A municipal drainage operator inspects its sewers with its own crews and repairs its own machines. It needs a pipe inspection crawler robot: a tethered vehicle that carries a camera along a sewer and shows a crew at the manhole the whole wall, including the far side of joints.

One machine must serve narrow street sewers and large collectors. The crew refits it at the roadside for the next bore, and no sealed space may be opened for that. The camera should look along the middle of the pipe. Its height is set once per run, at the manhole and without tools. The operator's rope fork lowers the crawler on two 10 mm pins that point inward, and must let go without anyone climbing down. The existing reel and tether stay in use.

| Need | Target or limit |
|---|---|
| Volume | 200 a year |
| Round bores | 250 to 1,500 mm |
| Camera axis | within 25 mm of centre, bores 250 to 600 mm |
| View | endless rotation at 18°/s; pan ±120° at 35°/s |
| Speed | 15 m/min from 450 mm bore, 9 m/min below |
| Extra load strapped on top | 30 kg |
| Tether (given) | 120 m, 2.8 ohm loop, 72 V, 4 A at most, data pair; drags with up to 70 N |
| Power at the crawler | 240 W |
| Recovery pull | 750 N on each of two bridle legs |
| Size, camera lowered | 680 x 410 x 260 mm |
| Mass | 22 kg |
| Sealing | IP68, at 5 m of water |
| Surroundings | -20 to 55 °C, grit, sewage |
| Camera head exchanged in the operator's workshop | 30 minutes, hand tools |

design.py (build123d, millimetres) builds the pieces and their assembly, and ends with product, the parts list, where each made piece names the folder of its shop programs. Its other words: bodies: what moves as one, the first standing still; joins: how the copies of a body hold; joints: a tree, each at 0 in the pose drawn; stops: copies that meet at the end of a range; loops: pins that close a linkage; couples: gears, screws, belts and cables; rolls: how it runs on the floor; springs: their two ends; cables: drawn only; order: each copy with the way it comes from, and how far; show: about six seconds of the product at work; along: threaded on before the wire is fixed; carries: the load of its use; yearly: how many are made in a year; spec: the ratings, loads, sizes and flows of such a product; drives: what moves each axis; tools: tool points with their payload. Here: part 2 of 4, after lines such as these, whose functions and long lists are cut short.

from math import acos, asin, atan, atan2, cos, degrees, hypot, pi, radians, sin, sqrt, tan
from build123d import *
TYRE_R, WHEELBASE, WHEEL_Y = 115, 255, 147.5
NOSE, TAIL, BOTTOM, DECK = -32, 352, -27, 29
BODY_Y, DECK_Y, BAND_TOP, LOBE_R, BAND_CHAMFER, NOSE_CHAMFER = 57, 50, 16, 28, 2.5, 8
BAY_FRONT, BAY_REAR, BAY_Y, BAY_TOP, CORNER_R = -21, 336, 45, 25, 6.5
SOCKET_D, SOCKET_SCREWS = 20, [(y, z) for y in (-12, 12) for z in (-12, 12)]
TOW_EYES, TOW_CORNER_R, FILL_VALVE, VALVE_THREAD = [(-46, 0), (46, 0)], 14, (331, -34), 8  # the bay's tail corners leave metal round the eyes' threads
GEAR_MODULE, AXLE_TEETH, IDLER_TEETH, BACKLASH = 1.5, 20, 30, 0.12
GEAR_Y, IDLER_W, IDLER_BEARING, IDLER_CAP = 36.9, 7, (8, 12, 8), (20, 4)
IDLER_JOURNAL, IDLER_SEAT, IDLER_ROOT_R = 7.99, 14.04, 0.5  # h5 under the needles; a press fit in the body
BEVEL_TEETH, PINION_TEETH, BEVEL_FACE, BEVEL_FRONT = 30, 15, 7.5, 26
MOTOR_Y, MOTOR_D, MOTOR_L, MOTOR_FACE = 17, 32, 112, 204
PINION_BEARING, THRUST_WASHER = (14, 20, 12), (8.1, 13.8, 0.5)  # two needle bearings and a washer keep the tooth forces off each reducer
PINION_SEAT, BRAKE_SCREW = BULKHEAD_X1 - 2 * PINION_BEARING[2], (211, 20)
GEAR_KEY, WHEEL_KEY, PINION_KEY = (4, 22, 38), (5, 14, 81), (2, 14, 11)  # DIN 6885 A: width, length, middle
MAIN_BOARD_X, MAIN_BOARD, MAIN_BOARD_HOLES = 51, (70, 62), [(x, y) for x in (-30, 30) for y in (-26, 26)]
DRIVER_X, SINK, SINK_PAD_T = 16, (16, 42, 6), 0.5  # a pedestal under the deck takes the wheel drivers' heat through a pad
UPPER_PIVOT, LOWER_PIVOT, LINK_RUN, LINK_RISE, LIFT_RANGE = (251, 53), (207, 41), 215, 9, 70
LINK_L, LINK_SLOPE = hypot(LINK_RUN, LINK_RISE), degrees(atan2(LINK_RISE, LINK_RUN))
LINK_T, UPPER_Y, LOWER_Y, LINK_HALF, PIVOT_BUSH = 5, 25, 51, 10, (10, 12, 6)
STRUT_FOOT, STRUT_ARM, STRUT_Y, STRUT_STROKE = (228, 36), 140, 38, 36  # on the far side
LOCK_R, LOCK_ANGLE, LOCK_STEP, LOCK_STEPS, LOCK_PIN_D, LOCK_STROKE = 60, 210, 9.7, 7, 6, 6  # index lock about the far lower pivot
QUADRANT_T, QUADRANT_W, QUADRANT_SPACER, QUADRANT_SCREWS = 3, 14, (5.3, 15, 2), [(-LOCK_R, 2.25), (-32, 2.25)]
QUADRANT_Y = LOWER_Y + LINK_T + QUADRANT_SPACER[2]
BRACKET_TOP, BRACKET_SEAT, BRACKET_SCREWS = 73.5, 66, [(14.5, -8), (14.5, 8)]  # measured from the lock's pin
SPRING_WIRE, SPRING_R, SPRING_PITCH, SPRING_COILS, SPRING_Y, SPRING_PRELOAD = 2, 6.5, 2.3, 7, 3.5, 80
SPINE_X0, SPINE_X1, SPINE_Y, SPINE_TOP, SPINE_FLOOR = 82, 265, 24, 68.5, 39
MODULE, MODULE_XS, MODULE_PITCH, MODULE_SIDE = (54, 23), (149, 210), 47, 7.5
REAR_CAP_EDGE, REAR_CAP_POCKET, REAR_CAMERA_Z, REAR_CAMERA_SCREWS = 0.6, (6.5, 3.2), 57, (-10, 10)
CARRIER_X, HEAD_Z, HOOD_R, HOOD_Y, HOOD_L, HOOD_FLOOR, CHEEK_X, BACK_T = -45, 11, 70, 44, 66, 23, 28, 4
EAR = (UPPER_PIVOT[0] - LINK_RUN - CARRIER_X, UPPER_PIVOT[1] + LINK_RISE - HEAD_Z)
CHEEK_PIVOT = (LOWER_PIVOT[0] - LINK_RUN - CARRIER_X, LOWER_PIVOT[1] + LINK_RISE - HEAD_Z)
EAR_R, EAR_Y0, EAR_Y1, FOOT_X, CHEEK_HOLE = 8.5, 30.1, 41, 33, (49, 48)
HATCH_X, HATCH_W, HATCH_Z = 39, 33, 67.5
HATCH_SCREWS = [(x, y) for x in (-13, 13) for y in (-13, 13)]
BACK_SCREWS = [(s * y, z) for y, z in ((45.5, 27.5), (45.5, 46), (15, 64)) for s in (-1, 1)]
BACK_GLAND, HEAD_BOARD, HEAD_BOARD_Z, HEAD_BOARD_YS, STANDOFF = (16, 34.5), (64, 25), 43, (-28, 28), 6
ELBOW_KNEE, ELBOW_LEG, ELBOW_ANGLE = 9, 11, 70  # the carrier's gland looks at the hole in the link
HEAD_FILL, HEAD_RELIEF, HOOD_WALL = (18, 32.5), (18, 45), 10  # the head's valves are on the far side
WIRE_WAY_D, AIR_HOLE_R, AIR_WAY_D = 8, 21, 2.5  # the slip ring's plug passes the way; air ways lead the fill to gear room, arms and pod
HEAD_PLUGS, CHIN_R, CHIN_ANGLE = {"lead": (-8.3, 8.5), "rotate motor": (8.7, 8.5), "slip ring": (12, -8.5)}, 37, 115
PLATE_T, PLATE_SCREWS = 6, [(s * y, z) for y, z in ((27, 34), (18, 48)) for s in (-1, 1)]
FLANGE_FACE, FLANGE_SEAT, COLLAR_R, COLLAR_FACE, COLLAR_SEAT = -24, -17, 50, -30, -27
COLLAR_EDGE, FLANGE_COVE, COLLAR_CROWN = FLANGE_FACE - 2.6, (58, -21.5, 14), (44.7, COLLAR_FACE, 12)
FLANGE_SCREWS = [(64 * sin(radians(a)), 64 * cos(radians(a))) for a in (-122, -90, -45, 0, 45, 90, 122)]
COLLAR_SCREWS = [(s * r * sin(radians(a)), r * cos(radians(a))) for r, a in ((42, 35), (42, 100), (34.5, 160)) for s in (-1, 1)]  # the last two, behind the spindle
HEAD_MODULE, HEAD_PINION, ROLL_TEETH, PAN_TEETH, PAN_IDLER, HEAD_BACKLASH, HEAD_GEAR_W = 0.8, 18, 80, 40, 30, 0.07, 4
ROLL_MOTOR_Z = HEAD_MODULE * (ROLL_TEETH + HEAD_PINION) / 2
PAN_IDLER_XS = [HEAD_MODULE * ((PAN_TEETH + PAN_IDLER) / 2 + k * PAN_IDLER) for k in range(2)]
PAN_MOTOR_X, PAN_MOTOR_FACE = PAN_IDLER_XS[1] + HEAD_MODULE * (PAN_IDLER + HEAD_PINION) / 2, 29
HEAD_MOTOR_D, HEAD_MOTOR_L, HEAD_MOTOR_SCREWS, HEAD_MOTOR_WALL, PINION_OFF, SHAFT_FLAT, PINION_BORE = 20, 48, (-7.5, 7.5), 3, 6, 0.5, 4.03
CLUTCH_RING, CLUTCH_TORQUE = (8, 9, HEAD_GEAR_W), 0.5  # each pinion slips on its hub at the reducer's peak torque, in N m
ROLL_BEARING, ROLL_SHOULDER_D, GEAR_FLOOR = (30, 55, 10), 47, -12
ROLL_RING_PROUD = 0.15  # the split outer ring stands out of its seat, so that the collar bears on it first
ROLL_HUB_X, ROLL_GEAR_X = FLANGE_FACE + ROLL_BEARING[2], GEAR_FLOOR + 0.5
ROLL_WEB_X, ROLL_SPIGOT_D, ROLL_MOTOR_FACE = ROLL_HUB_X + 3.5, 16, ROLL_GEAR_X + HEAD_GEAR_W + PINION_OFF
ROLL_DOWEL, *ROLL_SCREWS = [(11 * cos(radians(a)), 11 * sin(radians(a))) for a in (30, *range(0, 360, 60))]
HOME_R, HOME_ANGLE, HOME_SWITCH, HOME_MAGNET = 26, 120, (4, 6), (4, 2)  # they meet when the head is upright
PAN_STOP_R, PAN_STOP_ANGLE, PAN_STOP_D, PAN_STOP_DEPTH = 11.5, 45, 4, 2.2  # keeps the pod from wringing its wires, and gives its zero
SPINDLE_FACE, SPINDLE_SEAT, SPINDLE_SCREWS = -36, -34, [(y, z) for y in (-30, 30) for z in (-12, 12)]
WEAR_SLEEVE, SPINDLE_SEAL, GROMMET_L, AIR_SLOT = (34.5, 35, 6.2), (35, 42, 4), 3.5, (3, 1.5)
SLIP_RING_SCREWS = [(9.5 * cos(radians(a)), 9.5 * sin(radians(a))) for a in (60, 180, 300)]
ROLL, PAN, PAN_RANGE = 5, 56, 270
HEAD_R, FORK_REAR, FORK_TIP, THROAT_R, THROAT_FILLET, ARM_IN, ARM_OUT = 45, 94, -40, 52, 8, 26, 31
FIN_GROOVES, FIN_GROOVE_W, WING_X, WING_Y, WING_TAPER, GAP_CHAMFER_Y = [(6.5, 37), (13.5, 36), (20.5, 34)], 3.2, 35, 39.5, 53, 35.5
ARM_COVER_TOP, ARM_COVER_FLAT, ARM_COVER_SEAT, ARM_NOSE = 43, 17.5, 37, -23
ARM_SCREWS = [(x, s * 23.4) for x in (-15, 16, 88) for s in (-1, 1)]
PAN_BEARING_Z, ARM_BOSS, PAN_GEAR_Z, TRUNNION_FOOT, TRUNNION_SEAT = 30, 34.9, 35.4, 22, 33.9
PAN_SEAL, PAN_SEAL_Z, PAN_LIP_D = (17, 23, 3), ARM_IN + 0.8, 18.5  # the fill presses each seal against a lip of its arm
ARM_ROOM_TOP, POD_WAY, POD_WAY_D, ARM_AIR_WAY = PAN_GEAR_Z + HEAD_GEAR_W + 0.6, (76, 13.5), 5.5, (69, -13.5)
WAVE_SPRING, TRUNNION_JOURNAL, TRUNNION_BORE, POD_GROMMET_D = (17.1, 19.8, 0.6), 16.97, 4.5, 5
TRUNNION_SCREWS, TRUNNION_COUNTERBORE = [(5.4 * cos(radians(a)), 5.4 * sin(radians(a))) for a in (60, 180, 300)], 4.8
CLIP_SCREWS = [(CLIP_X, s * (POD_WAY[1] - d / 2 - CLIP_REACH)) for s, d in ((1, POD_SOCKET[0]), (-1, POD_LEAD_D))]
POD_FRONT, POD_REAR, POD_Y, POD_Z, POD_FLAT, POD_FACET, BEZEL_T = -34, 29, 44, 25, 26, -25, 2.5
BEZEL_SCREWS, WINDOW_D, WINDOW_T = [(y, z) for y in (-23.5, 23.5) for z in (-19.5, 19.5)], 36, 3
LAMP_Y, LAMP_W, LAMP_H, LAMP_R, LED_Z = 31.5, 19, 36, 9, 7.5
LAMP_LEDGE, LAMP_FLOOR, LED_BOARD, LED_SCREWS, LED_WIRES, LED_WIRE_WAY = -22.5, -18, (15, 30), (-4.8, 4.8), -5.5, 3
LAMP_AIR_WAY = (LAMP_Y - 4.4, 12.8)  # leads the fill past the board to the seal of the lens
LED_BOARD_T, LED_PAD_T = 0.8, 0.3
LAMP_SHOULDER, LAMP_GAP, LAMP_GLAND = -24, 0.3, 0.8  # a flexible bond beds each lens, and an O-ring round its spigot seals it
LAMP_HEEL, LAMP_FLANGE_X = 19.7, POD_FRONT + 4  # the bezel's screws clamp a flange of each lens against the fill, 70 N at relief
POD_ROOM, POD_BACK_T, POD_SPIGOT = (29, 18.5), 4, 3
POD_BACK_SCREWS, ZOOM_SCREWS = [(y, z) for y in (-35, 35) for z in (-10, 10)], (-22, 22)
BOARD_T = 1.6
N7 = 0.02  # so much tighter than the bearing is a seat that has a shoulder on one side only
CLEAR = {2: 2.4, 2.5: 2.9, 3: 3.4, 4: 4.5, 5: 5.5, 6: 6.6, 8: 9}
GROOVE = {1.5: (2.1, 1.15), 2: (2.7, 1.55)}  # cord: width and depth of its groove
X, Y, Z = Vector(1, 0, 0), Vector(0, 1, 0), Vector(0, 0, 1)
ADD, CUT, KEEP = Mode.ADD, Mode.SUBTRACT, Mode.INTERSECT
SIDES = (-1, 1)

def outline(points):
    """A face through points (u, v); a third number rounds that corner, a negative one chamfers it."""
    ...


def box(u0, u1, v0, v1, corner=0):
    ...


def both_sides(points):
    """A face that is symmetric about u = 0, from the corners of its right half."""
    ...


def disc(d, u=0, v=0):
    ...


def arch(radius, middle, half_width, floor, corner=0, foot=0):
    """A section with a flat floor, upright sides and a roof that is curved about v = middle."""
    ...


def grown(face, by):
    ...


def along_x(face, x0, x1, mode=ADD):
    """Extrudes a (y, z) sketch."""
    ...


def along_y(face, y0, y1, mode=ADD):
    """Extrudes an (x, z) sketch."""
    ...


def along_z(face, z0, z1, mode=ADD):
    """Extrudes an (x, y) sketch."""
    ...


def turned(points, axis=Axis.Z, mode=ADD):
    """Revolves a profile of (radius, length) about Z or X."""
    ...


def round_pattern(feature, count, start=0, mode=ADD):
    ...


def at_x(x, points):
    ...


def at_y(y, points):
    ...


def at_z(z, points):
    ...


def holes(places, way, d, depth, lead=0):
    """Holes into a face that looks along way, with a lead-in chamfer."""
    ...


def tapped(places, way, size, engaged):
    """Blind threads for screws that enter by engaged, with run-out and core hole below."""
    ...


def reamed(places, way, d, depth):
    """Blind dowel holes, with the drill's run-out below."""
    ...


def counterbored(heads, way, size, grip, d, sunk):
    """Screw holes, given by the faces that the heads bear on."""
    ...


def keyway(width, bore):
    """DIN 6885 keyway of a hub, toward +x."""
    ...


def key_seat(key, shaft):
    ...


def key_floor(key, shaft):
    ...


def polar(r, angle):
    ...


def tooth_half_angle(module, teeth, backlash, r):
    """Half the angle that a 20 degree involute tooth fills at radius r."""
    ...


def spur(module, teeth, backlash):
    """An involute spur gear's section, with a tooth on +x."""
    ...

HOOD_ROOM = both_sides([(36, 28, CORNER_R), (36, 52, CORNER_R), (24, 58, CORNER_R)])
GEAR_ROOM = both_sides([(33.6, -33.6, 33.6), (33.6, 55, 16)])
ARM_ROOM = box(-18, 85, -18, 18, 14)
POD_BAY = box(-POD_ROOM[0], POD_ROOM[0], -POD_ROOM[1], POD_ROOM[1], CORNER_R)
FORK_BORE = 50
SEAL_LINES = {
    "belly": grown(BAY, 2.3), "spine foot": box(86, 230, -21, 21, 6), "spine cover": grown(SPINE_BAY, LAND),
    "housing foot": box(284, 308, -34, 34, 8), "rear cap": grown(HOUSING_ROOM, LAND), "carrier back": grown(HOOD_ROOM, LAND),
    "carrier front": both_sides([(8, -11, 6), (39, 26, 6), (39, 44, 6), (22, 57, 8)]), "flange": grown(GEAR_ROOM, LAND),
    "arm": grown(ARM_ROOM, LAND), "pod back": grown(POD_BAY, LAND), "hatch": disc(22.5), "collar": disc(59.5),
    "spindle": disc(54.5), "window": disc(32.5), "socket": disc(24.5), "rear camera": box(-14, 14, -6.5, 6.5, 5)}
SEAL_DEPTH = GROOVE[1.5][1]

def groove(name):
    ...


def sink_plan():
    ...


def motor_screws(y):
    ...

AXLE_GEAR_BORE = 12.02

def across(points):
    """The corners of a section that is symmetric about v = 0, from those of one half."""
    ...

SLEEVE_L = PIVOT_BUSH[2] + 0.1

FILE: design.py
def make_pivot_sleeve():
    with BuildPart() as sleeve:
        turned([(3.1, 0), (4.97, 0, -0.4), (4.97, SLEEVE_L), (10, SLEEVE_L), (10, SLEEVE_L + 2, -0.7), (3.1, SLEEVE_L + 2)])
    return sleeve.part


def make_front_pin():
    with BuildPart() as pin:
        turned([(0, -EAR_Y1 - 3), (4.98, -EAR_Y1 - 3, -0.6), (4.98, -EAR_Y1 - 1.15), (4, -EAR_Y1 - 1.15), (4, -EAR_Y1 - 0.1), (4.98, -EAR_Y1 - 0.1),
                (4.98, EAR_Y1 - 2.5), (6.3, EAR_Y1 - 2.5), (6.3, EAR_Y1, -0.4), (0, EAR_Y1)])
        along_z(box(-0.75, 0.75, -7, 7), EAR_Y1 - 1.2, EAR_Y1, CUT)
    return pin.part


def eye_sleeve(gap, eye):
    """The journal of an eye of that width, which stands a gap off the face that the sleeve is screwed to."""
    step, end = gap - 0.1, gap + eye + 0.1
    with BuildPart() as sleeve:
        turned([(2.6, 0), (6, 0, -0.3), (6, step, -0.3), (3.97, step), (3.97, end, -0.3), (2.6, end)])
    return sleeve.part


def make_strut_post():
    return eye_sleeve(STRUT_Y - 3 - SPINE_Y, 6)


def make_strut_sleeve():
    return eye_sleeve(STRUT_Y - 3 - UPPER_Y - LINK_T, 6)


def make_lock_quadrant():
    """Turns with the far lower link, about the origin; the lock's pin drops into one of its holes."""
    outer, inner = QUADRANT_SCREWS
    first, start = LOCK_ANGLE + LINK_SLOPE, degrees(atan2(outer[1], outer[0]))
    last = first + LOCK_STEPS * LOCK_STEP
    with BuildPart() as quadrant:
        with BuildSketch():
            with BuildLine(mode=Mode.PRIVATE) as rim:
                CenterArc((0, 0), LOCK_R, start, last - start)
            SlotArc(rim.edge(), QUADRANT_W)
            for angle in (start + 2, last - 2):
                end = Vector(*polar(LOCK_R, angle))
                SlotCenterPoint((Vector(*inner) + end) / 2, end, QUADRANT_W - 3)
            add(disc(QUADRANT_W, *inner))
        extrude(amount=QUADRANT_T)
        holes(at_z(QUADRANT_T, [polar(LOCK_R, first + k * LOCK_STEP) for k in range(LOCK_STEPS + 1)]), Z, LOCK_PIN_D + 0.2, QUADRANT_T)
        holes(at_z(QUADRANT_T, QUADRANT_SCREWS), Z, 5.1, QUADRANT_T)
    return quadrant.part


def make_lock_bracket():
    """Stands on the body's side and reaches over the quadrant's rim."""
    relief = QUADRANT_Y + QUADRANT_T + 0.5
    with BuildPart() as bracket:
        along_z(outline([(-9, -8, 5), (10, -14.5, 5), (22.5, -14.5, 4), (22.5, 14.5, 4), (10, 14.5, 5), (-9, 8, 5)]), BODY_Y, BRACKET_TOP)
        along_z(box(-10, QUADRANT_W / 2 + 1, -15, 15), BODY_Y, relief, CUT)
        holes([Z * BRACKET_TOP], Z, 10, BRACKET_TOP - relief)  # M10x1 for the plunger
        counterbored(at_z(BRACKET_SEAT, BRACKET_SCREWS), Z, 5, BRACKET_SEAT - BODY_Y, 9.5, BRACKET_TOP - BRACKET_SEAT)
    return bracket.part


SPRING_HOOK = Vector(30, 0, LINK_HALF + SPRING_WIRE / 2).rotate(Axis.Y, LINK_SLOPE)
SPRING_TIP = Vector(HOOD_L + BACK_T - EAR[0] + SPRING_WIRE / 2, 0, 15)
SPRING_START = degrees(atan2(SPRING_TIP.Z, SPRING_TIP.X) + acos(SPRING_R / SPRING_TIP.length))
SPRING_END = degrees(atan2(SPRING_HOOK.Z, SPRING_HOOK.X) - acos(SPRING_R / SPRING_HOOK.length)) + 360 * (SPRING_COILS + 1)
SPRING_BEND, SPRING_OVER, SPRING_DROP = 3, UPPER_Y + LINK_T + 2.2, 6


def spring_path(side):
    """Corners of a lift spring's wire: inner tip, coil start, coil end, and the hook over the link."""
    start, end = (Vector(SPRING_R * cos(radians(a)), 0, SPRING_R * sin(radians(a))) for a in (SPRING_START, SPRING_END))
    y0, y1 = side * SPRING_Y, side * (SPRING_Y + SPRING_PITCH * (SPRING_END - SPRING_START) / 360)
    leg = (SPRING_HOOK - end).normalized()
    over = SPRING_HOOK + Y * side * SPRING_OVER
    return [SPRING_TIP + Y * y0, start + Y * y0, end + Y * y1, SPRING_HOOK + Y * y1, over, over - leg.cross(Y) * SPRING_DROP]


def lift_spring(side):
    path = spring_path(side)
    with BuildPart() as spring:
        coil = path[1].Y - side * SPRING_WIRE / 2, path[2].Y + side * SPRING_WIRE / 2
        along_y(Face(disc(2 * SPRING_R + SPRING_WIRE + 0.1).outer_wire(), [disc(2 * SPRING_R - SPRING_WIRE - 0.1).outer_wire()]), coil[0] - side * 0.05, coil[1] + side * 0.05)  # the coils
        for corners in (path[:2], path[2:]):
            with BuildLine() as wire:
                FilletPolyline(*corners, radius=SPRING_BEND) if len(corners) > 2 else Line(*corners)
            sweep(Plane(corners[0], z_dir=corners[1] - corners[0]) * disc(SPRING_WIRE), wire.line)
    return spring.part


def make_near_lift_spring():
    return lift_spring(-1)


def make_far_lift_spring():
    return lift_spring(1)


# ---------------------------------------------------------------- carrier and head rotation

def hood_section():
    """The hood with its two cheeks."""
    eaves = sqrt(HOOD_R ** 2 - (HOOD_Y - 2) ** 2)
    with BuildSketch() as section:
        add(arch(HOOD_R, 0, HOOD_Y, HOOD_FLOOR))
        add(both_sides([(DECK_Y, HOOD_FLOOR), (DECK_Y, eaves, -5)]))
        fillet(section.vertices().filter_by(lambda v: abs(abs(v.X) - HOOD_Y + 2) < 0.01), CORNER_R)
    return section.face()


def wire_window():
    """Runs from the chin's slot into the motor's hole, so that motor and home switch pass the wall on their one plug."""
    ends = Vector(*polar(CHIN_R, CHIN_ANGLE)), Vector(0, ROLL_MOTOR_Z)
    with BuildSketch() as window:
        SlotCenterPoint((ends[0] + ends[1]) / 2, ends[0], WIRE_WAY_D)
    return window.face()


def make_carrier():
    with BuildPart() as carrier:
        along_x(arch(HOOD_R, 0, HOOD_Y, HOOD_FLOOR), 0, CHEEK_X)
        along_x(hood_section(), CHEEK_X, HOOD_L)
        along_x(both_sides([(11, -16, 8), (HOOD_Y, HOOD_FLOOR)]), 0, 7)  # chin over the slip ring's wires
        sole = DECK - HEAD_Z
        along_x(both_sides([(10, sole, 1), (15, HOOD_FLOOR, 8.5), (20, HOOD_FLOOR), (20, HOOD_FLOOR + 1)]), 7, FOOT_X)  # the folded lift rests on this foot
        along_x(HOOD_ROOM, HOOD_WALL, HOOD_L, CUT)
        along_x(groove("carrier front"), 0, SEAL_DEPTH, CUT)
        along_x(groove("carrier back"), HOOD_L - SEAL_DEPTH, HOOD_L, CUT)
        along_x(Rot(0, 0, CHIN_ANGLE) * box(-4.5, CHIN_R + 4.5, -4.5, 4.5, 4.5), 0, 5.7, CUT)
        along_x(wire_window(), 0, HOOD_WALL, CUT)
        holes([Vector(0, 0, ROLL_MOTOR_Z)], -X, HEAD_MOTOR_D + 1, HOOD_WALL)
        holes(at_x(0, PLATE_SCREWS), -X, CLEAR[4], HOOD_WALL)
        holes(at_y(HOOD_Y, [HEAD_FILL, HEAD_RELIEF]), Y, 8, 13.5)  # M8 for the valves
        tapped(at_x(HOOD_L, BACK_SCREWS), X, 3, 8)
        for s in SIDES:
            tapped(at_y(s * DECK_Y, [CHEEK_PIVOT]), s * Y, 6, 8)
            holes(at_y(s * DECK_Y, [CHEEK_HOLE]), s * Y, 2.5, 3)
        half = HATCH_W / 2 + 0.15
        along_z(box(HATCH_X - half, HATCH_X + half, -half, half, 3.6), HATCH_Z, HOOD_R + 1, CUT)
        along_z(Pos(HATCH_X, 0) * groove("hatch"), HATCH_Z - SEAL_DEPTH, HATCH_Z, CUT)
        holes([Vector(HATCH_X, 0, HATCH_Z)], Z, 18, 10)  # port for an optional top unit, blanked and without its socket
        tapped(at_z(HATCH_Z, [(HATCH_X + x, y) for x, y in HATCH_SCREWS]), Z, 2.5, 4.2)
    return carrier.part


def make_hatch():
    half = HATCH_W / 2
    with BuildPart() as hatch:
        along_z(box(-half, half, -half, half, 3.5), 0, 3)
        along_z(disc(28), 3, 4.4)
        along_z(Rot(0, 0, 40) * box(-15, 15, -1, 1), 3.4, 4.4, CUT)
        counterbored(at_z(1.8, HATCH_SCREWS), Z, 2.5, 1.8, 5, 1.2)
    return hatch.part


def make_carrier_back():
    back = HOOD_L + BACK_T
    with BuildPart() as plate:
        along_x(hood_section(), HOOD_L, back)
        ear = [(back, EAR[1] - EAR_R), (EAR[0] + EAR_R + 2, EAR[1] - EAR_R, EAR_R), (EAR[0] + EAR_R + 2, EAR[1] + EAR_R, EAR_R), (back, EAR[1] + EAR_R)]
        for s in SIDES:
            along_y(outline(ear), s * EAR_Y0, s * EAR_Y1)
        along_x(hood_section(), HOOD_L, EAR[0] + 2 * EAR_R, KEEP)
        holes(at_y(-EAR_Y1, [EAR]), -Y, 10, 2 * EAR_Y1)
        holes(at_y(-EAR_Y1, [EAR]), -Y, 13, 2.5)
        along_x(disc(15, *BACK_GLAND), back, back + 3)
        holes(at_x(back + 3, [BACK_GLAND]), X, 12, BACK_T + 3)  # M12x1.5 gland
        holes(at_x(back, BACK_SCREWS), X, CLEAR[3], BACK_T)
        posts = [(y, HEAD_BOARD_Z) for y in HEAD_BOARD_YS]
        for post in posts:
            along_x(disc(7, *post), HOOD_L - STANDOFF, HOOD_L)
        tapped(at_x(HOOD_L - STANDOFF, posts), -X, 2.5, 4.4)
    return plate.part


def flange_notch():
    """The two reliefs in the underside of flange, collar and gear plate."""
    with BuildSketch() as notch:
        add(both_sides([(80, -80), (80, -47), (38, -47), (27, -20)]))
        Circle(39.5, mode=CUT)
        fillet(notch.vertices().filter_by(lambda v: abs(hypot(v.X, v.Y) - 39.5) < 0.01 and abs(v.X) > 20), 5.5)
    return notch.face()


def make_flange():
    seat, shoulder, mouth = ROLL_BEARING[1] / 2, ROLL_SHOULDER_D / 2, FLANGE_FACE + ROLL_RING_PROUD
    with BuildPart() as flange:
        turned([(seat, mouth, -0.4), (COLLAR_R + 0.05, mouth), (COLLAR_R + 0.05, COLLAR_EDGE), FLANGE_COVE, (HOOD_R, -20, -0.8), (HOOD_R, 0, -0.4),
                (HOOD_R - 2, 0), (HOOD_R - 2, -PLATE_T), (shoulder, -PLATE_T), (shoulder, ROLL_HUB_X), (seat, ROLL_HUB_X)], Axis.X)  # H7 for RB3010
        along_x(flange_notch(), COLLAR_FACE, 0, CUT)
        along_x(GEAR_ROOM, GEAR_FLOOR, -PLATE_T, CUT)
        along_x(groove("flange"), -PLATE_T - SEAL_DEPTH, -PLATE_T, CUT)
        along_x(groove("collar"), FLANGE_FACE, FLANGE_FACE + SEAL_DEPTH, CUT)
        counterbored(at_x(FLANGE_SEAT, FLANGE_SCREWS), -X, 3, -PLATE_T - FLANGE_SEAT, 6.5, 9)
        tapped(at_x(FLANGE_FACE, COLLAR_SCREWS), -X, 3, 5)
    return flange.part


def make_collar():
    """Clamps the bearing's outer ring, and holds the seal behind a lip."""
    lip, seal, relief = SPINDLE_SEAL[0] / 2 + 1, SPINDLE_SEAL[1] / 2, ROLL_SHOULDER_D / 2
    with BuildPart() as collar:
        turned([(lip, COLLAR_FACE), COLLAR_CROWN, (COLLAR_R, COLLAR_EDGE), (COLLAR_R, FLANGE_FACE, -0.3), (relief, FLANGE_FACE), (relief, FLANGE_FACE - 0.4),
                (seal, FLANGE_FACE - 0.4, -0.3), (seal, FLANGE_FACE - 4.5), (lip, FLANGE_FACE - 4.5)], Axis.X)
        along_x(flange_notch(), COLLAR_FACE, 0, CUT)
        counterbored(at_x(COLLAR_SEAT, COLLAR_SCREWS), -X, 3, FLANGE_FACE - COLLAR_SEAT, 6.5, 4)
    return collar.part


def make_gear_plate():
    heads = ROLL_MOTOR_FACE - HEAD_MOTOR_WALL
    with BuildPart() as plate:
        along_x(disc(2 * HOOD_R - 4.1), -PLATE_T, 0)
        along_x(flange_notch(), -PLATE_T, 0, CUT)
        holes([Vector(0, 0, 0)], X, WIRE_WAY_D, PLATE_T, 0.3)
        holes(at_x(0, [polar(AIR_HOLE_R, CHIN_ANGLE)]), X, AIR_WAY_D, PLATE_T)
        holes([Vector(0, 0, ROLL_MOTOR_Z)], X, HEAD_MOTOR_D + 0.1, -ROLL_MOTOR_FACE, 0.4)
        holes([Vector(0, 0, ROLL_MOTOR_Z)], X, 7, PLATE_T)
        counterbored(at_x(heads, [(y, ROLL_MOTOR_Z) for y in HEAD_MOTOR_SCREWS]), -X, 2.5, HEAD_MOTOR_WALL, 5.2, PLATE_T + heads)
        holes(at_x(0, [polar(HOME_R, HOME_ANGLE)]), X, HOME_SWITCH[0] + 0.1, PLATE_T)
        holes(at_x(0, PLATE_SCREWS), X, 4, PLATE_T)
        holes(at_x(0, FLANGE_SCREWS), X, 3, PLATE_T)
    return plate.part


def make_spindle():
    """Its journal ends short of the bearing's back, so that the roll gear's screws clamp the inner ring."""
    land, journal, spigot, end = WEAR_SLEEVE[0] / 2, ROLL_BEARING[0] / 2, ROLL_SPIGOT_D / 2 - 0.01, ROLL_HUB_X - 0.1
    with BuildPart() as spindle:
        turned([(6.5, SPINDLE_FACE - 2), (FORK_BORE / 2 - 0.03, SPINDLE_FACE - 2, -0.4), (FORK_BORE / 2 - 0.03, SPINDLE_FACE), (38, SPINDLE_FACE), (38, COLLAR_FACE - 0.8, -0.5),
                (land, COLLAR_FACE - 0.8), (land, FLANGE_FACE, -0.3), (journal, FLANGE_FACE), (journal, end, -0.5), (spigot, end), (spigot, ROLL_WEB_X, -0.3), (6.5, ROLL_WEB_X)])
        tapped(at_z(end, ROLL_SCREWS), Z, 3, 6.4)
        reamed(at_z(end, [ROLL_DOWEL]), Z, 4, 6.4)
        along_z(box(4, 16, -AIR_SLOT[0] / 2, AIR_SLOT[0] / 2, AIR_SLOT[0] / 2), SPINDLE_FACE - 2, SPINDLE_FACE - 2 + AIR_SLOT[1], CUT)  # lets the fill past the slip ring
        counterbored(at_z(SPINDLE_SEAT, [(z, y) for y, z in SPINDLE_SCREWS]), Z, 3, SPINDLE_SEAT - SPINDLE_FACE, 6, 4)
        tapped(at_z(SPINDLE_FACE - 2, SLIP_RING_SCREWS), -Z, 2, 3.5)
    return spindle.part


def make_roll_gear():
    back = ROLL_GEAR_X + HEAD_GEAR_W
    with BuildPart() as gear:
        along_z(spur(HEAD_MODULE, ROLL_TEETH, HEAD_BACKLASH), ROLL_GEAR_X, back)
        along_z(disc(36), ROLL_HUB_X, ROLL_GEAR_X)
        holes([Z * back], Z, 29, back - ROLL_WEB_X)
        holes([Z * ROLL_HUB_X], -Z, ROLL_SPIGOT_D, ROLL_WEB_X - ROLL_HUB_X, 0.3)
        holes(at_z(ROLL_WEB_X, ROLL_SCREWS), Z, CLEAR[3], ROLL_WEB_X - ROLL_HUB_X)
        holes(at_z(ROLL_WEB_X, [ROLL_DOWEL]), Z, 4.1, ROLL_WEB_X - ROLL_HUB_X)
        holes(at_z(back, [polar(HOME_R, HOME_ANGLE - 90)]), Z, HOME_MAGNET[0] + 0.1, HOME_MAGNET[1])
    return gear.part


def d_shaft(d):
    with BuildSketch() as section:
        Circle(d / 2)
        add(box(d / 2 - SHAFT_FLAT, d, -d, d), mode=CUT)
    return section.face()


def make_head_pinion():
    with BuildPart() as pinion:
        along_z(spur(HEAD_MODULE, HEAD_PINION, HEAD_BACKLASH), 0, HEAD_GEAR_W)
        holes([Vector(0, 0, 0)], -Z, CLUTCH_RING[1], HEAD_GEAR_W, 0.3)
    return pinion.part


def make_clutch_hub():
    seat = CLUTCH_RING[0] / 2
    with BuildPart() as hub:
        turned([(0, -1), (5.5, -1), (5.5, 0), (seat, 0), (seat, HEAD_GEAR_W, -0.3), (0, HEAD_GEAR_W)])
        along_z(d_shaft(PINION_BORE), -1, HEAD_GEAR_W, CUT)  # driven by the flat, held on by retaining compound
    return hub.part


# ---------------------------------------------------------------- fork and pod

def arm_plan():
    return outline([(FORK_TIP, -18), (FORK_TIP + 21, -46), (FORK_REAR, -46), (FORK_REAR, 46), (FORK_TIP + 21, 46), (FORK_TIP, 18)])


def arm_gap(wider=0):
    return outline(across([(FORK_TIP - 1 - wider, ARM_IN + wider), (WING_X + wider, ARM_IN + wider, THROAT_FILLET + wider)]))


def make_fork():
    flare, pad = HEAD_R - GAP_CHAMFER_Y, PAN_MOTOR_FACE + HEAD_MOTOR_WALL
    with BuildPart(mode=Mode.PRIVATE) as mouth:
        along_y(arm_gap(flare), GAP_CHAMFER_Y - 1, HEAD_R + 1)
        chamfer(mouth.faces().sort_by(Axis.Y)[0].edges(), flare + 1)
    with BuildPart() as fork:
        along_x(disc(2 * HEAD_R), FORK_TIP, FORK_REAR)
        along_z(arm_plan(), -ARM_OUT, ARM_OUT, KEEP)
        turned([(0, -ARM_IN), (THROAT_R, -ARM_IN, THROAT_FILLET), (THROAT_R, ARM_IN, THROAT_FILLET), (0, ARM_IN)], mode=CUT)
        along_y(arm_gap(), -HEAD_R, HEAD_R, CUT)
        add([mouth.part, mouth.part.mirror(Plane.XZ)], mode=CUT)
        for s in SIDES:
            along_z(outline([(WING_X - 1, s * WING_Y), (WING_TAPER, s * (HEAD_R + 1)), (WING_X - 1, s * (HEAD_R + 1))]), -ARM_IN, ARM_IN, CUT)
            for z, floor in FIN_GROOVES:
                for up in SIDES:
                    along_y(box(WING_X - 9, FORK_REAR, up * z - FIN_GROOVE_W / 2, up * z + FIN_GROOVE_W / 2), s * floor, s * HEAD_R, CUT)
        for end, top in ((PAN_MOTOR_X + 11.5, pad), (PAN_IDLER_XS[1] + 7, ARM_BOSS)):
            along_z(box(-16.5, end, -16.5, 16.5, 14), ARM_OUT, top)
        along_z(disc(31), -ARM_BOSS, -ARM_OUT)
        for s in SIDES:
            holes([Z * s * ARM_BOSS], s * Z, 26 - N7, ARM_BOSS - PAN_BEARING_Z, 0.4)  # for 6803
            holes([Z * s * PAN_BEARING_Z], s * Z, PAN_SEAL[1], PAN_BEARING_Z - PAN_SEAL_Z, 0.3)
            holes([Z * s * PAN_SEAL_Z], s * Z, PAN_LIP_D, PAN_SEAL_Z - ARM_IN)
            along_z(groove("arm"), s * ARM_OUT, s * (ARM_OUT - SEAL_DEPTH), CUT)
            holes(at_z(s * ARM_OUT, ARM_SCREWS[:4]), s * Z, 3, ARM_OUT - ARM_IN)
            tapped(at_z(s * ARM_OUT, ARM_SCREWS[4:]), s * Z, 3, 4)
        reamed(at_z(ARM_BOSS, [(x, 0) for x in PAN_IDLER_XS]), Z, 4, 5.4)
        holes([Vector(PAN_MOTOR_X, 0, -ARM_OUT)], -Z, HEAD_MOTOR_D + 0.5, ARM_OUT + PAN_MOTOR_FACE, 0.5)
        holes([Vector(PAN_MOTOR_X, 0, pad)], Z, 7, HEAD_MOTOR_WALL)
        holes(at_z(pad, [(PAN_MOTOR_X, y) for y in HEAD_MOTOR_SCREWS]), Z, CLEAR[2.5], HEAD_MOTOR_WALL)
        holes(at_z(pad, [ARM_AIR_WAY]), Z, AIR_WAY_D, 14)
        holes(at_z(-ARM_OUT, [POD_WAY]), -Z, POD_WAY_D, 14, 0.3)  # way for the slip ring's lead and its socket
        tapped(at_z(-ARM_OUT, CLIP_SCREWS), -Z, 2.5, 4.4)
        holes([X * FORK_REAR], X, FORK_BORE, 28, 0.4)
        along_x(groove("spindle"), FORK_REAR - SEAL_DEPTH, FORK_REAR, CUT)
        tapped(at_x(FORK_REAR, SPINDLE_SCREWS), X, 3, 6)
    return fork.part


def make_arm_cover():
    eaves, low = sqrt(HEAD_R ** 2 - ARM_OUT ** 2), ARM_OUT + 0.8
    with BuildPart() as cover:
        along_x(both_sides([(eaves, ARM_OUT), (eaves, low), (ARM_COVER_FLAT, ARM_COVER_TOP, 6)]), FORK_TIP, FORK_REAR - 0.2)
        along_z(arm_plan(), ARM_OUT, ARM_COVER_TOP, KEEP)
        with BuildSketch() as scoop:
            with BuildLine():
                RadiusArc((FORK_TIP, low), (ARM_NOSE, ARM_COVER_TOP), -45)
                Polyline((ARM_NOSE, ARM_COVER_TOP), (FORK_TIP, ARM_COVER_TOP), (FORK_TIP, low))
            make_face()
        along_y(scoop.face(), -HEAD_R, HEAD_R, CUT)
        for s in SIDES:
            split(bisect_by=Plane((FORK_TIP, s * 17, low + 0.3), z_dir=(0.52, -s * 0.39, -0.62)))
        along_z(ARM_ROOM, ARM_OUT, ARM_ROOM_TOP, CUT)
        along_z(disc(PAN_STOP_D, *polar(PAN_STOP_R, PAN_STOP_ANGLE)), PAN_GEAR_Z + HEAD_GEAR_W - PAN_STOP_DEPTH + 0.3, ARM_ROOM_TOP)
        counterbored(at_z(ARM_COVER_SEAT, ARM_SCREWS), Z, 3, ARM_COVER_SEAT - ARM_OUT, 6.5, 6)
    return cover.part


def trunnion_profile(bore, head):
    r = TRUNNION_JOURNAL / 2
    return [(bore / 2, TRUNNION_FOOT), (r, TRUNNION_FOOT, -0.3), (r, 22.9), (7.7, 22.9), (7.7, 24.2), (r, 24.2), (r, head), (9.9, head)]


def make_pan_wheel():
    """Its journal is hardened and ground, and slides into its bearing up to the shoulder. Its bore leads the fill from the upper arm into the pod."""
    top = PAN_GEAR_Z + HEAD_GEAR_W
    with BuildPart() as wheel:
        turned([*trunnion_profile(0, PAN_BEARING_Z + 5), (9.9, PAN_GEAR_Z), (0, PAN_GEAR_Z)])
        along_z(spur(HEAD_MODULE, PAN_TEETH, HEAD_BACKLASH), PAN_GEAR_Z, top)
        holes([Z * top], Z, AIR_WAY_D, top - TRUNNION_FOOT)
        counterbored(at_z(TRUNNION_SEAT, TRUNNION_SCREWS), Z, 2.5, TRUNNION_SEAT - TRUNNION_FOOT, TRUNNION_COUNTERBORE, top - TRUNNION_SEAT)
        with BuildSketch(Plane.XY.offset(top)):
            with BuildLine(mode=Mode.PRIVATE) as track:
                CenterArc((0, 0), PAN_STOP_R, PAN_STOP_ANGLE - PAN_RANGE / 2 + 1, PAN_RANGE - 2)
            SlotArc(track.edge(), PAN_STOP_D + 0.4)
        extrude(amount=-PAN_STOP_DEPTH, mode=CUT)
    return wheel.part


def make_trunnion():
    """Hardened and ground. It slides in its bearing, and a wave spring under its head takes up the pod's end play."""
    head = PAN_BEARING_Z + 5 + WAVE_SPRING[2]
    with BuildPart() as trunnion:
        turned([*trunnion_profile(TRUNNION_BORE, head), (9.9, head + 1), (TRUNNION_BORE / 2, head + 1, -0.4)])
        counterbored(at_z(TRUNNION_SEAT, TRUNNION_SCREWS), Z, 2.5, TRUNNION_SEAT - TRUNNION_FOOT, TRUNNION_COUNTERBORE, head + 1 - TRUNNION_SEAT)
    return trunnion.part


def make_pan_idler():
    hub = PAN_GEAR_Z - ARM_BOSS - 0.05
    with BuildPart() as idler:
        along_z(spur(HEAD_MODULE, PAN_IDLER, HEAD_BACKLASH), 0, HEAD_GEAR_W)
        along_z(disc(8), -hub, 0)
        holes([Z * -hub], -Z, 4.05, HEAD_GEAR_W + hub, 0.3)
    return idler.part


def pod_plan():
    half = [(POD_FRONT, POD_FLAT), (POD_FACET, POD_Y), (POD_REAR - 7, POD_Y), (POD_REAR, POD_Y - 5)]
    return outline(half + [(x, -y) for x, y in reversed(half)])

def lamp_outline(y, inset=0):
    return box(y - LAMP_W / 2 + inset, y + LAMP_W / 2 - inset, -LAMP_H / 2 + inset, LAMP_H / 2 - inset, LAMP_R - inset)


def lamp_flange(side=1):
    """The pocket of a lens with its flange, which lies under the bezel and its two ears."""
    half = [(LAMP_HEEL, 23, 2.2), (24.5, 23, 2.2), (30.4, LAMP_H / 2, 3.7), (LAMP_Y + LAMP_W / 2, LAMP_H / 2, LAMP_R)]
    return outline(across([(side * y, z, r) for y, z, r in half]))


def make_pod():
    with BuildPart() as pod:
        along_x(box(-POD_Y, POD_Y, -POD_Z, POD_Z, -10), POD_FRONT, POD_REAR)
        along_z(pod_plan(), -POD_Z, POD_Z, KEEP)
        along_x(POD_BAY, LAMP_FLOOR + 4, POD_REAR, CUT)
        along_x(box(-19, 19, -POD_ROOM[1], POD_ROOM[1], CORNER_R), POD_FRONT + 6.5, POD_REAR, CUT)
        along_x(groove("pod back"), POD_REAR - SEAL_DEPTH, POD_REAR, CUT)
        tapped(at_x(POD_REAR, POD_BACK_SCREWS), X, 2.5, 6)
        holes([X * POD_FRONT], -X, WINDOW_D + 0.2, WINDOW_T)
        holes([X * POD_FRONT], -X, 28, 7)
        along_x(groove("window"), POD_FRONT + WINDOW_T, POD_FRONT + WINDOW_T + SEAL_DEPTH, CUT)
        tapped(at_x(LAMP_FLANGE_X, BEZEL_SCREWS), -X, 2.5, 5.5)
        for s in SIDES:
            along_x(lamp_flange(s), POD_FRONT, LAMP_FLANGE_X, CUT)
            along_x(lamp_outline(s * LAMP_Y), LAMP_FLANGE_X, LAMP_LEDGE, CUT)
            along_x(lamp_outline(s * LAMP_Y, 2 * LAMP_GLAND), LAMP_LEDGE, LAMP_FLOOR, CUT)
            tapped(at_x(LAMP_FLOOR, [(s * (LAMP_Y + u), 0) for u in LED_SCREWS]), -X, 2, 2.9)
            ways = [(LAMP_Y + LED_WIRES, -LED_Z), (LAMP_Y + LED_WIRES, LED_Z), LAMP_AIR_WAY]
            holes(at_x(LAMP_FLOOR, [(s * y, z) for y, z in ways]), -X, LED_WIRE_WAY, 4)
            holes([Z * s * POD_Z], s * Z, 17.02, POD_Z - TRUNNION_FOOT, 0.4)
            holes(at_z(s * TRUNNION_FOOT, TRUNNION_SCREWS), s * Z, 2.5, TRUNNION_FOOT - POD_ROOM[1])
        holes([Z * TRUNNION_FOOT], Z, AIR_WAY_D, TRUNNION_FOOT - POD_ROOM[1])
        holes([Z * -TRUNNION_FOOT], -Z, POD_GROMMET_D, TRUNNION_FOOT - POD_ROOM[1], 0.3)
    return pod.part


def make_pod_back():
    back = POD_REAR + POD_BACK_T
    with BuildPart() as cover:
        along_x(box(-39, 39, -POD_Z + 2, POD_Z - 2, -6), POD_REAR, back)
        along_x(grown(POD_BAY, -0.1), POD_REAR - POD_SPIGOT, POD_REAR)
        counterbored(at_x(back - 2, POD_BACK_SCREWS), X, 2.5, POD_BACK_T - 2, 5.2, 2)
        tapped(at_x(POD_REAR - POD_SPIGOT, [(y, 0) for y in ZOOM_SCREWS]), -X, 2.5, 3.5)
    return cover.part


def make_bezel():
    with BuildPart() as bezel:
        along_z(both_sides([(24.5, -23, 2), (32, -16.5, 0.6), (21.8, -14.5, 6), (21.8, 14.5, 6), (32, 16.5, 0.6), (24.5, 23, 2)]), 0, BEZEL_T)
        holes([Z * BEZEL_T], Z, WINDOW_D - 3, BEZEL_T, 0.8)
        holes(at_z(BEZEL_T, BEZEL_SCREWS), Z, CLEAR[2.5], BEZEL_T, 1.3)
    return bezel.part


def make_lamp_lens():
    with BuildPart() as lens:
        along_x(grown(lamp_flange(), -LAMP_GAP), POD_FRONT, LAMP_FLANGE_X)
        along_x(lamp_outline(LAMP_Y, LAMP_GAP), LAMP_FLANGE_X, LAMP_SHOULDER)
        along_x(lamp_outline(LAMP_Y, LAMP_GLAND), LAMP_SHOULDER, LAMP_LEDGE)
        along_z(pod_plan(), -POD_Z, POD_Z, KEEP)
        holes(at_x(LAMP_LEDGE, [(LAMP_Y, s * LED_Z) for s in SIDES]), X, 13, 2.2)
        holes(at_x(POD_FRONT, [(y, z) for y, z in BEZEL_SCREWS if y > 0]), -X, CLEAR[2.5], LAMP_FLANGE_X - POD_FRONT)
    return lens.part


# ---------------------------------------------------------------- circuit boards

def make_main_board():
    with BuildPart() as board:
        along_z(box(-MAIN_BOARD[0] / 2, MAIN_BOARD[0] / 2, -MAIN_BOARD[1] / 2, MAIN_BOARD[1] / 2, -2), 0, BOARD_T)
        holes(at_z(BOARD_T, MAIN_BOARD_HOLES), Z, 3.2, BOARD_T)
    return board.part


def make_head_board():
    w, h, u, v = HEAD_BOARD[0] / 2, HEAD_BOARD[1] / 2, -BACK_GLAND[0], BACK_GLAND[1] - HEAD_BOARD_Z
    with BuildPart() as board:
        along_z(outline([(-w, -h, -2), (w, -h, -2), (w, h, -5), (-w, h, -5)]), 0, BOARD_T)
        along_z(box(u - 2.5, u + 2.5, -h - 3, v + 2.5, 2.5), 0, BOARD_T, CUT)  # way for the lead's cores
        holes(at_z(BOARD_T, [(y, 0) for y in HEAD_BOARD_YS]), Z, 2.7, BOARD_T)
    return board.part


def led_plate(thickness):
    with BuildPart() as plate:
        along_z(outline(across([(-LED_BOARD[0] / 2, LED_BOARD[1] / 2, -6), (LED_BOARD[0] / 2, LED_BOARD[1] / 2, -4)])), 0, thickness)
        holes(at_z(thickness, [(u, 0) for u in LED_SCREWS]), Z, 2.2, thickness)
    return plate.part


def make_led_board():
    return led_plate(LED_BOARD_T)


# ---------------------------------------------------------------- bought parts

def screw(name):
    """ISO 4762 cap, ISO 7380 button and ISO 7045 pan head screws, by name."""
    standard, sizes = name.split(" M")
    d, length = map(float, sizes.split("x"))
    head, height, socket = {"ISO4762": {2: (3.8, 2, 1.5), 2.5: (4.5, 2.5, 2), 3: (5.5, 3, 2.5), 4: (7, 4, 3), 5: (8.5, 5, 4), 8: (13, 8, 6)},
                            "ISO7380": {2.5: (4.7, 1.4, 1.5), 3: (5.7, 1.65, 2), 4: (7.6, 2.2, 2.5), 5: (9.5, 2.75, 3), 6: (10.5, 3.3, 4), 8: (14, 4.4, 5)},
                            "ISO7045": {2: (4, 1.6, 2), 2.5: (5, 2.1, 2.6), 3: (5.6, 2.4, 3)}}[standard][d]
    crown = [(head / 2, height, -0.08 * d)] if standard == "ISO4762" else [(head / 2, 0.35 * height), (0.38 * head, 0.8 * height), (0.26 * head, height)]
    with BuildPart() as part:
        turned([(0, -length), (d / 2, -length, -min(0.12 * d, 0.6)), (d / 2, 0), (head / 2, 0), *crown, (0, height)])
        with BuildSketch(Plane.XY.offset(height)):
            if standard == "ISO7045":
                Rectangle(socket, socket / 4)
                Rectangle(socket / 4, socket)
            else:
                RegularPolygon(socket / 2, 6, major_radius=False)
        extrude(amount=-0.6 * height, mode=CUT)
    return part.part


def make_bezel_screw():
    """ISO 7046 M2.5x12, countersunk with a cross recess; its top is at z = 0."""
    with BuildPart() as part:
        turned([(0, -12), (1.25, -12, -0.3), (1.25, -1.5), (2.35, -0.4), (2.35, 0), (0, 0)])
        with BuildSketch():
            Rectangle(2.6, 0.65)
            Rectangle(0.65, 2.6)
        extrude(amount=-1, mode=CUT)
    return part.part


def hexagon(across_flats, z0, z1):
    with BuildSketch(mode=Mode.PRIVATE) as section:
        RegularPolygon(across_flats / 2, 6, major_radius=False)
    along_z(section.face(), z0, z1)


def make_lock_plunger():
    """The guide of an index plunger M10x1, which bears on z = 0; its spring is inside."""
    pin = LOCK_PIN_D / 2 + 0.025
    with BuildPart() as guide:
        hexagon(12, 0, 4)
        turned([(0, -10), (5, -10, -0.5), (5, 0), (5.8, 0), (5.8, 6), (0, 6)])
        turned([(0, -10), (pin, -10), (pin, -3), (4, -3), (4, LOCK_STROKE - 1), (2.025, LOCK_STROKE - 1), (2.025, 6), (0, 6)], mode=CUT)
    return guide.part


def make_lock_pin():
    """The plunger's pin with its knob."""
    pin = LOCK_PIN_D / 2
    with BuildPart() as part:
        turned([(0, -10 - LOCK_STROKE), (pin, -10 - LOCK_STROKE, -0.4), (pin, -3), (3.95, -3), (3.95, -1), (2, -1), (2, 6.2), (7, 6.2), (7, 11), (12.5, 13, 1), (12.5, 18, 2), (0, 18)])
    return part.part


def ring(bore, outside, length):
    with BuildPart() as part:
        turned([(bore / 2, 0), (outside / 2, 0), (outside / 2, length), (bore / 2, length)])
    return part.part


def dowel(d, length):
    with BuildPart() as part:
        turned([(0, 0), (d / 2, 0, -0.4), (d / 2, length, -0.4), (0, length)])
    return part.part


BEARINGS = {"6002": (15, 32, 9), "6801": (12, 21, 5), "6803": (17, 26, 5), "RB3010": ROLL_BEARING}


def inner_ring(number):
    bore, outside, width = BEARINGS[number]
    return ring(bore, bore + 0.32 * (outside - bore), width)


def outer_ring(number):
    bore, outside, width = BEARINGS[number]
    shield, land = (bore + 0.34 * (outside - bore)) / 2, (bore + 0.7 * (outside - bore)) / 2
    with BuildPart() as part:
        turned([(shield, 0.3), (land, 0.3), (land, 0), (outside / 2, 0), (outside / 2, width), (land, width), (land, width - 0.3), (shield, width - 0.3)])
    return part.part


def make_idler_bearing():
    bore, outside, length = IDLER_BEARING
    with BuildPart() as cup:
        turned([(bore / 2, 0, -IDLER_ROOT_R), (outside / 2, 0), (outside / 2, length), (bore / 2, length, -IDLER_ROOT_R)])
    return cup.part


def make_idler_cap():
    r, height = IDLER_CAP[0] / 2, IDLER_CAP[1]
    with BuildPart() as cap:
        turned([(r - 1.5, 0), (r, 0, -0.5), (r, height), (0, height), (0, height - 1.5), (r - 1.5, height - 1.5)])
    return cap.part


def make_sink_pad():
    with BuildPart() as pad:
        along_z(sink_plan(), 0, SINK_PAD_T)
    return pad.part


def make_led_pad():
    with BuildPart() as pad:
        add(led_plate(LED_PAD_T))
        holes(at_z(LED_PAD_T, [(LED_WIRES, s * LED_Z) for s in SIDES]), Z, 2, LED_PAD_T)
    return pad.part


def lip_seal(shaft, outside, width):
    """Two lips back to back, one against the fill and one against the water, with grease between them."""
    heel, lip = shaft / 2 + 0.6, shaft / 2 - 0.5
    with BuildPart() as part:
        turned([(heel, 0), (outside / 2, 0), (outside / 2, width), (heel, width), (lip, 0.9 * width), (lip, 0.7 * width), (heel, width / 2), (lip, 0.3 * width), (lip, 0.1 * width)])
    return part.part


def make_lamp_seal():
    line = Plane.YZ.offset((LAMP_SHOULDER + LAMP_LEDGE) / 2) * lamp_outline(LAMP_Y, LAMP_GLAND / 2).outer_wire()
    with BuildPart() as part:
        sweep(Plane(line @ 0, z_dir=line % 0) * disc(1), line)
    return part.part


def o_ring(bore, cord):
    with BuildPart() as part:
        Torus((bore + cord) / 2, cord / 2)
    return part.part


def face_seal(name, cord=1.5):
    """An O-ring as it lies in its groove, in a face at z = 0 that looks up."""
    line = Pos(0, 0, cord / 2 - GROOVE[cord][1]) * SEAL_LINES[name].outer_wire()
    with BuildPart() as part:
        sweep(Plane(line @ 0, z_dir=line % 0) * disc(cord), line)
    return part.part


def clip(groove_d, outside, thickness, mouth):
    with BuildPart() as part:
        add(ring(groove_d, outside, thickness))
        along_z(box(0, outside, -mouth / 2, mouth / 2), 0, thickness, CUT)
    return part.part


def shaft_key(key, shaft):
    width, length, middle = key
    with BuildPart() as part:
        along_x(box(-width / 2, width / 2, middle - length / 2, middle + length / 2, width / 2), key_floor(key, shaft), key_floor(key, shaft) + width)
    return part.part


def make_pivot_bush():
    bore, outside, length = PIVOT_BUSH
    with BuildPart() as bush:
        turned([(bore / 2, 0), (8.5, 0), (8.5, 1), (outside / 2, 1), (outside / 2, length, -0.3), (bore / 2, length)])
    return bush.part


def bevel(teeth, mate, hub_d, hub_end, web):
    """A straight bevel gear whose cones meet at the origin, with a tooth on +x."""
    cone = atan(teeth / mate)
    distance, back_r = GEAR_MODULE * teeth / 2 / sin(cone), GEAR_MODULE * teeth / 2 / cos(cone)
    small = 1 - BEVEL_FACE / distance
    out, back = Vector(cos(cone), 0, -sin(cone)), Vector(0, 0, distance / cos(cone))
    radii = [back_r + h * GEAR_MODULE for h in (-1.5, -0.7, -0.1, 0.5, 1)]
    flank = [polar(r, tooth_half_angle(GEAR_MODULE, teeth / cos(cone), 2 * BACKLASH, r)) for r in radii]
    heel = [back + out * u + Y * v for u, v in flank + [(u, -v) for u, v in reversed(flank)]]
    root = back + out * (back_r - 1.25 * GEAR_MODULE)
    with BuildPart(mode=Mode.PRIVATE) as tooth:
        loft([Face(Wire.make_polygon([p * f for p in heel])) for f in (small + 0.005, 0.995)])
    with BuildPart() as gear:
        rim = back + out * (back_r - 2.6 * GEAR_MODULE)
        turned([(0, web), (rim.X * small, web), (root.X * small, root.Z * small), (root.X, root.Z), (rim.X, rim.Z), (hub_d / 2, rim.Z), (hub_d / 2, hub_end), (0, hub_end)])
        round_pattern(tooth.part, teeth)
    return gear.part


def make_bevel_gear():
    with BuildPart() as gear:
        add(bevel(BEVEL_TEETH, PINION_TEETH, 20, GEAR_Y - MOTOR_Y, BEVEL_FRONT - MOTOR_Y))
        along_z(disc(AXLE_GEAR_BORE), 0, GEAR_Y, CUT)
        along_z(keyway(GEAR_KEY[0], 12), 0, GEAR_Y, CUT)
    return gear.part


def make_bevel_pinion():
    hub_end = WHEELBASE - PINION_SEAT - THRUST_WASHER[2]
    with BuildPart() as pinion:
        add(bevel(PINION_TEETH, BEVEL_TEETH, PINION_BEARING[0] - 0.01, hub_end, 16.4))
        along_z(disc(8.02), 0, hub_end, CUT)
        along_z(keyway(PINION_KEY[0], 8), 0, hub_end, CUT)
    return pinion.part


def make_drive_motor():
    """Encoder, motor and planetary reducer; the mounting face is at z = 0."""
    r = MOTOR_D / 2
    with BuildPart() as motor:
        turned([(0, -MOTOR_L), (10, -MOTOR_L, -1), (10, -MOTOR_L + 10), (r - 1, -MOTOR_L + 10), (r - 1, -46), (r, -46), (r, 0, -0.4), (4.05, 0), (4.05, -10), (0, -10)])
        holes(at_z(0, motor_screws(0)), Z, 3, 7.5)
    return motor.part


def make_drive_motor_shaft():
    with BuildPart() as shaft:
        turned([(0, -9.9), (4, -9.9), (4, 20, -0.4), (0, 20)])
        key_seat(PINION_KEY, 8)
    return shaft.part


def make_head_motor():
    r = HEAD_MOTOR_D / 2
    with BuildPart() as motor:
        turned([(0, -HEAD_MOTOR_L), (r - 1.5, -HEAD_MOTOR_L, -0.5), (r - 1.5, -22), (r, -22), (r, 0, -0.3), (2.05, 0), (2.05, -6), (0, -6)])
        holes(at_z(0, [(0, y) for y in HEAD_MOTOR_SCREWS]), Z, 2.5, 4.5)
    return motor.part


def make_head_motor_shaft():
    with BuildPart() as shaft:
        along_z(disc(4), -5.9, 3)
        along_z(d_shaft(4), 3, PINION_OFF + HEAD_GEAR_W)
    return shaft.part


def strut_length(lift):
    u, v = polar(STRUT_ARM, 180 - LINK_SLOPE - lift)
    return hypot(UPPER_PIVOT[0] + u - STRUT_FOOT[0], UPPER_PIVOT[1] + v - STRUT_FOOT[1])


STRUT_CLOSED, STRUT_USED, STRUT_ROD = strut_length(0), strut_length(LIFT_RANGE) - strut_length(0), 50  # the rest of the stroke is in reserve under the folded lift


def make_strut_rod():
    piston = STRUT_ROD + 8 + STRUT_USED
    with BuildPart() as rod:
        turned([(0, 5), (2.9, 5), (2.9, piston), (6.2, piston), (6.2, piston + 6), (0, piston + 6)], Axis.X)
        along_z(disc(12), -3, 3)
        along_z(disc(8), -3, 3, CUT)
    return rod.part


def make_strut_tube():
    piston = STRUT_ROD + 8 + STRUT_STROKE
    with BuildPart() as tube:
        turned([(2.95, STRUT_ROD), (7.5, STRUT_ROD, -1), (7.5, STRUT_CLOSED - 9, -2), (2.9, STRUT_CLOSED - 9), (2.9, STRUT_CLOSED - 5), (0, STRUT_CLOSED - 5),
                (0, piston + 6), (6.25, piston + 6), (6.25, STRUT_ROD + 8), (2.95, STRUT_ROD + 8)], Axis.X)
        along_z(disc(12, STRUT_CLOSED), -3, 3)
        along_z(disc(8, STRUT_CLOSED), -3, 3, CUT)
    return tube.part


ELBOW = Pos(0, 0, ELBOW_KNEE) * Rot(0, -ELBOW_ANGLE, 0)


def gland(guard):
    """M12x1.5 cable gland for a lead of 7, with a coiled bend guard of that length."""
    with BuildPart() as part:
        coils = [(r, 14 + 1.6 * k + dz) for k in range(int(guard / 1.6)) for r, dz in ((4.4, 0), (5.1, 0.5), (5.1, 1.1))]
        turned([(3.55, -7), (6, -7, -0.6), (6, 0), (6.8, 0), (6.8, 13, -1), (4.4, 13), *coils, (4.4, 14 + guard), (3.55, 14 + guard)])
        for z0, z1 in ((0, 3.5), (5.5, 11)):
            with BuildSketch(Plane.XY.offset(z0)):
                RegularPolygon(7.5, 6, major_radius=False)
                Circle(6, mode=CUT)
            extrude(amount=z1 - z0)
    return part.part


def make_carrier_gland():
    """M12x1.5 swivel elbow gland for a lead of 7; its mouth leans toward -x."""
    with BuildPart(mode=Mode.PRIVATE) as leg:
        turned([(0, 0), (6.5, 0), (6.5, ELBOW_LEG, -0.8), (0, ELBOW_LEG)])
        hexagon(14, ELBOW_LEG - 5, ELBOW_LEG - 1)
    with BuildPart() as part:
        turned([(0, -7), (6, -7, -0.6), (6, 0), (6.5, 0), (6.5, ELBOW_KNEE), (0, ELBOW_KNEE)])
        hexagon(14, 0, 3)
        with Locations(ELBOW):
            Sphere(6.8)
            add(leg.part)
            Sphere(4.6, mode=CUT)
            Cylinder(3.55, ELBOW_LEG, align=(Align.CENTER, Align.CENTER, Align.MIN), mode=CUT)
        along_z(disc(7.1), -7, ELBOW_KNEE, CUT)
    return part.part


def make_tether_socket():
    with BuildPart() as socket:
        turned([(0, -16), (SOCKET_D / 2 - 0.05, -16, -0.5), (SOCKET_D / 2 - 0.05, 0), (12, 0), (12, 19, -0.8), (9.5, 19, -0.5), (9.5, 7), (0, 7)])
        along_z(box(-16, 16, -16, 16, 4), 0, 3)
        along_z(box(8, 10, -1.2, 1.2), 7, 18)
        for place in [(0, 0), *(polar(5.5, a) for a in range(60, 360, 60))]:
            along_z(disc(1.6, *place), 7, 15)
        holes(at_z(3, SOCKET_SCREWS), Z, CLEAR[3], 3)
        along_z(groove("socket"), 0, SEAL_DEPTH, CUT)
    return socket.part


def make_tow_eye():
    with BuildPart() as eye:
        turned([(0, -13), (4, -13, -0.6), (4, 0), (10, 0), (10, 2), (6, 6), (0, 6)])
        with Locations(Plane.XZ * Pos(0, 18.2)):
            Torus(14, 4)
    return eye.part


def fill_valve(height, across_flats):
    with BuildPart() as valve:
        turned([(0, -VALVE_THREAD), (4, -VALVE_THREAD, -0.5), (4, 0), (3.85, 0.5), (3.85, height), (0, height)])  # Schrader 8V1
        hexagon(across_flats, 0, 6)
    return valve.part


def valve_cap(height):
    with BuildPart() as cap:
        turned([(3.85, 0), (5, 0), (5.8, height, -0.6), (0, height), (0, 9), (3.85, 9)])
        with PolarLocations(6, 12):
            Cylinder(0.7, height, align=(Align.CENTER, Align.CENTER, Align.MIN), mode=CUT)
    return cap.part


def make_relief_valve():
    with BuildPart() as valve:
        turned([(0, -VALVE_THREAD), (4, -VALVE_THREAD, -0.5), (4, 0), (4.5, 0), (4.5, 8, -0.6), (0, 8)])
        hexagon(10, 0, 4)
    return valve.part


def make_brake_resistor():
    with BuildPart() as resistor:
        along_z(box(-5, 5, -10.3, 3.7), 0, 3.2)
        holes([Z * 3.2], Z, 3.2, 3.2)
    return resistor.part


def make_rear_camera():
    with BuildPart() as camera:
        along_z(box(-16, 16, -10, 10, -3), 0, 20)
        for d, x in ((11, 0), (5, -10.5), (5, 10.5)):
            holes([Vector(x, 0, 20)], Z, d, 1)
        holes(at_z(0, [(x, 0) for x in REAR_CAMERA_SCREWS]), -Z, 3, 6.5)
    return camera.part


def module(height):
    length, width = MODULE[0] / 2, MODULE[1] / 2
    with BuildPart() as part:
        along_z(box(-length, length, -width, width, 2), 0, 3)
        along_z(box(-length + 7.5, length - 7.5, -width, width, 1), 3, height)
        holes(at_z(3, [(s * MODULE_PITCH / 2, s * MODULE_SIDE) for s in SIDES]), Z, CLEAR[4], 3)
    return part.part


def desiccant(length, width, height):
    with BuildPart() as pack:
        along_z(box(-length / 2, length / 2, -width / 2, width / 2, 4), 0, height)
    return pack.part


def make_slip_ring():
    """The capsule with its flange, which turns with the head."""
    with BuildPart() as capsule:
        turned([(0, -1.5), (12, -1.5), (12, 0), (6.2, 0), (6.2, 29), (2.55, 29), (2.55, 20), (0, 20)])
        holes(at_z(0, SLIP_RING_SCREWS), Z, 2.2, 1.5)
    return capsule.part
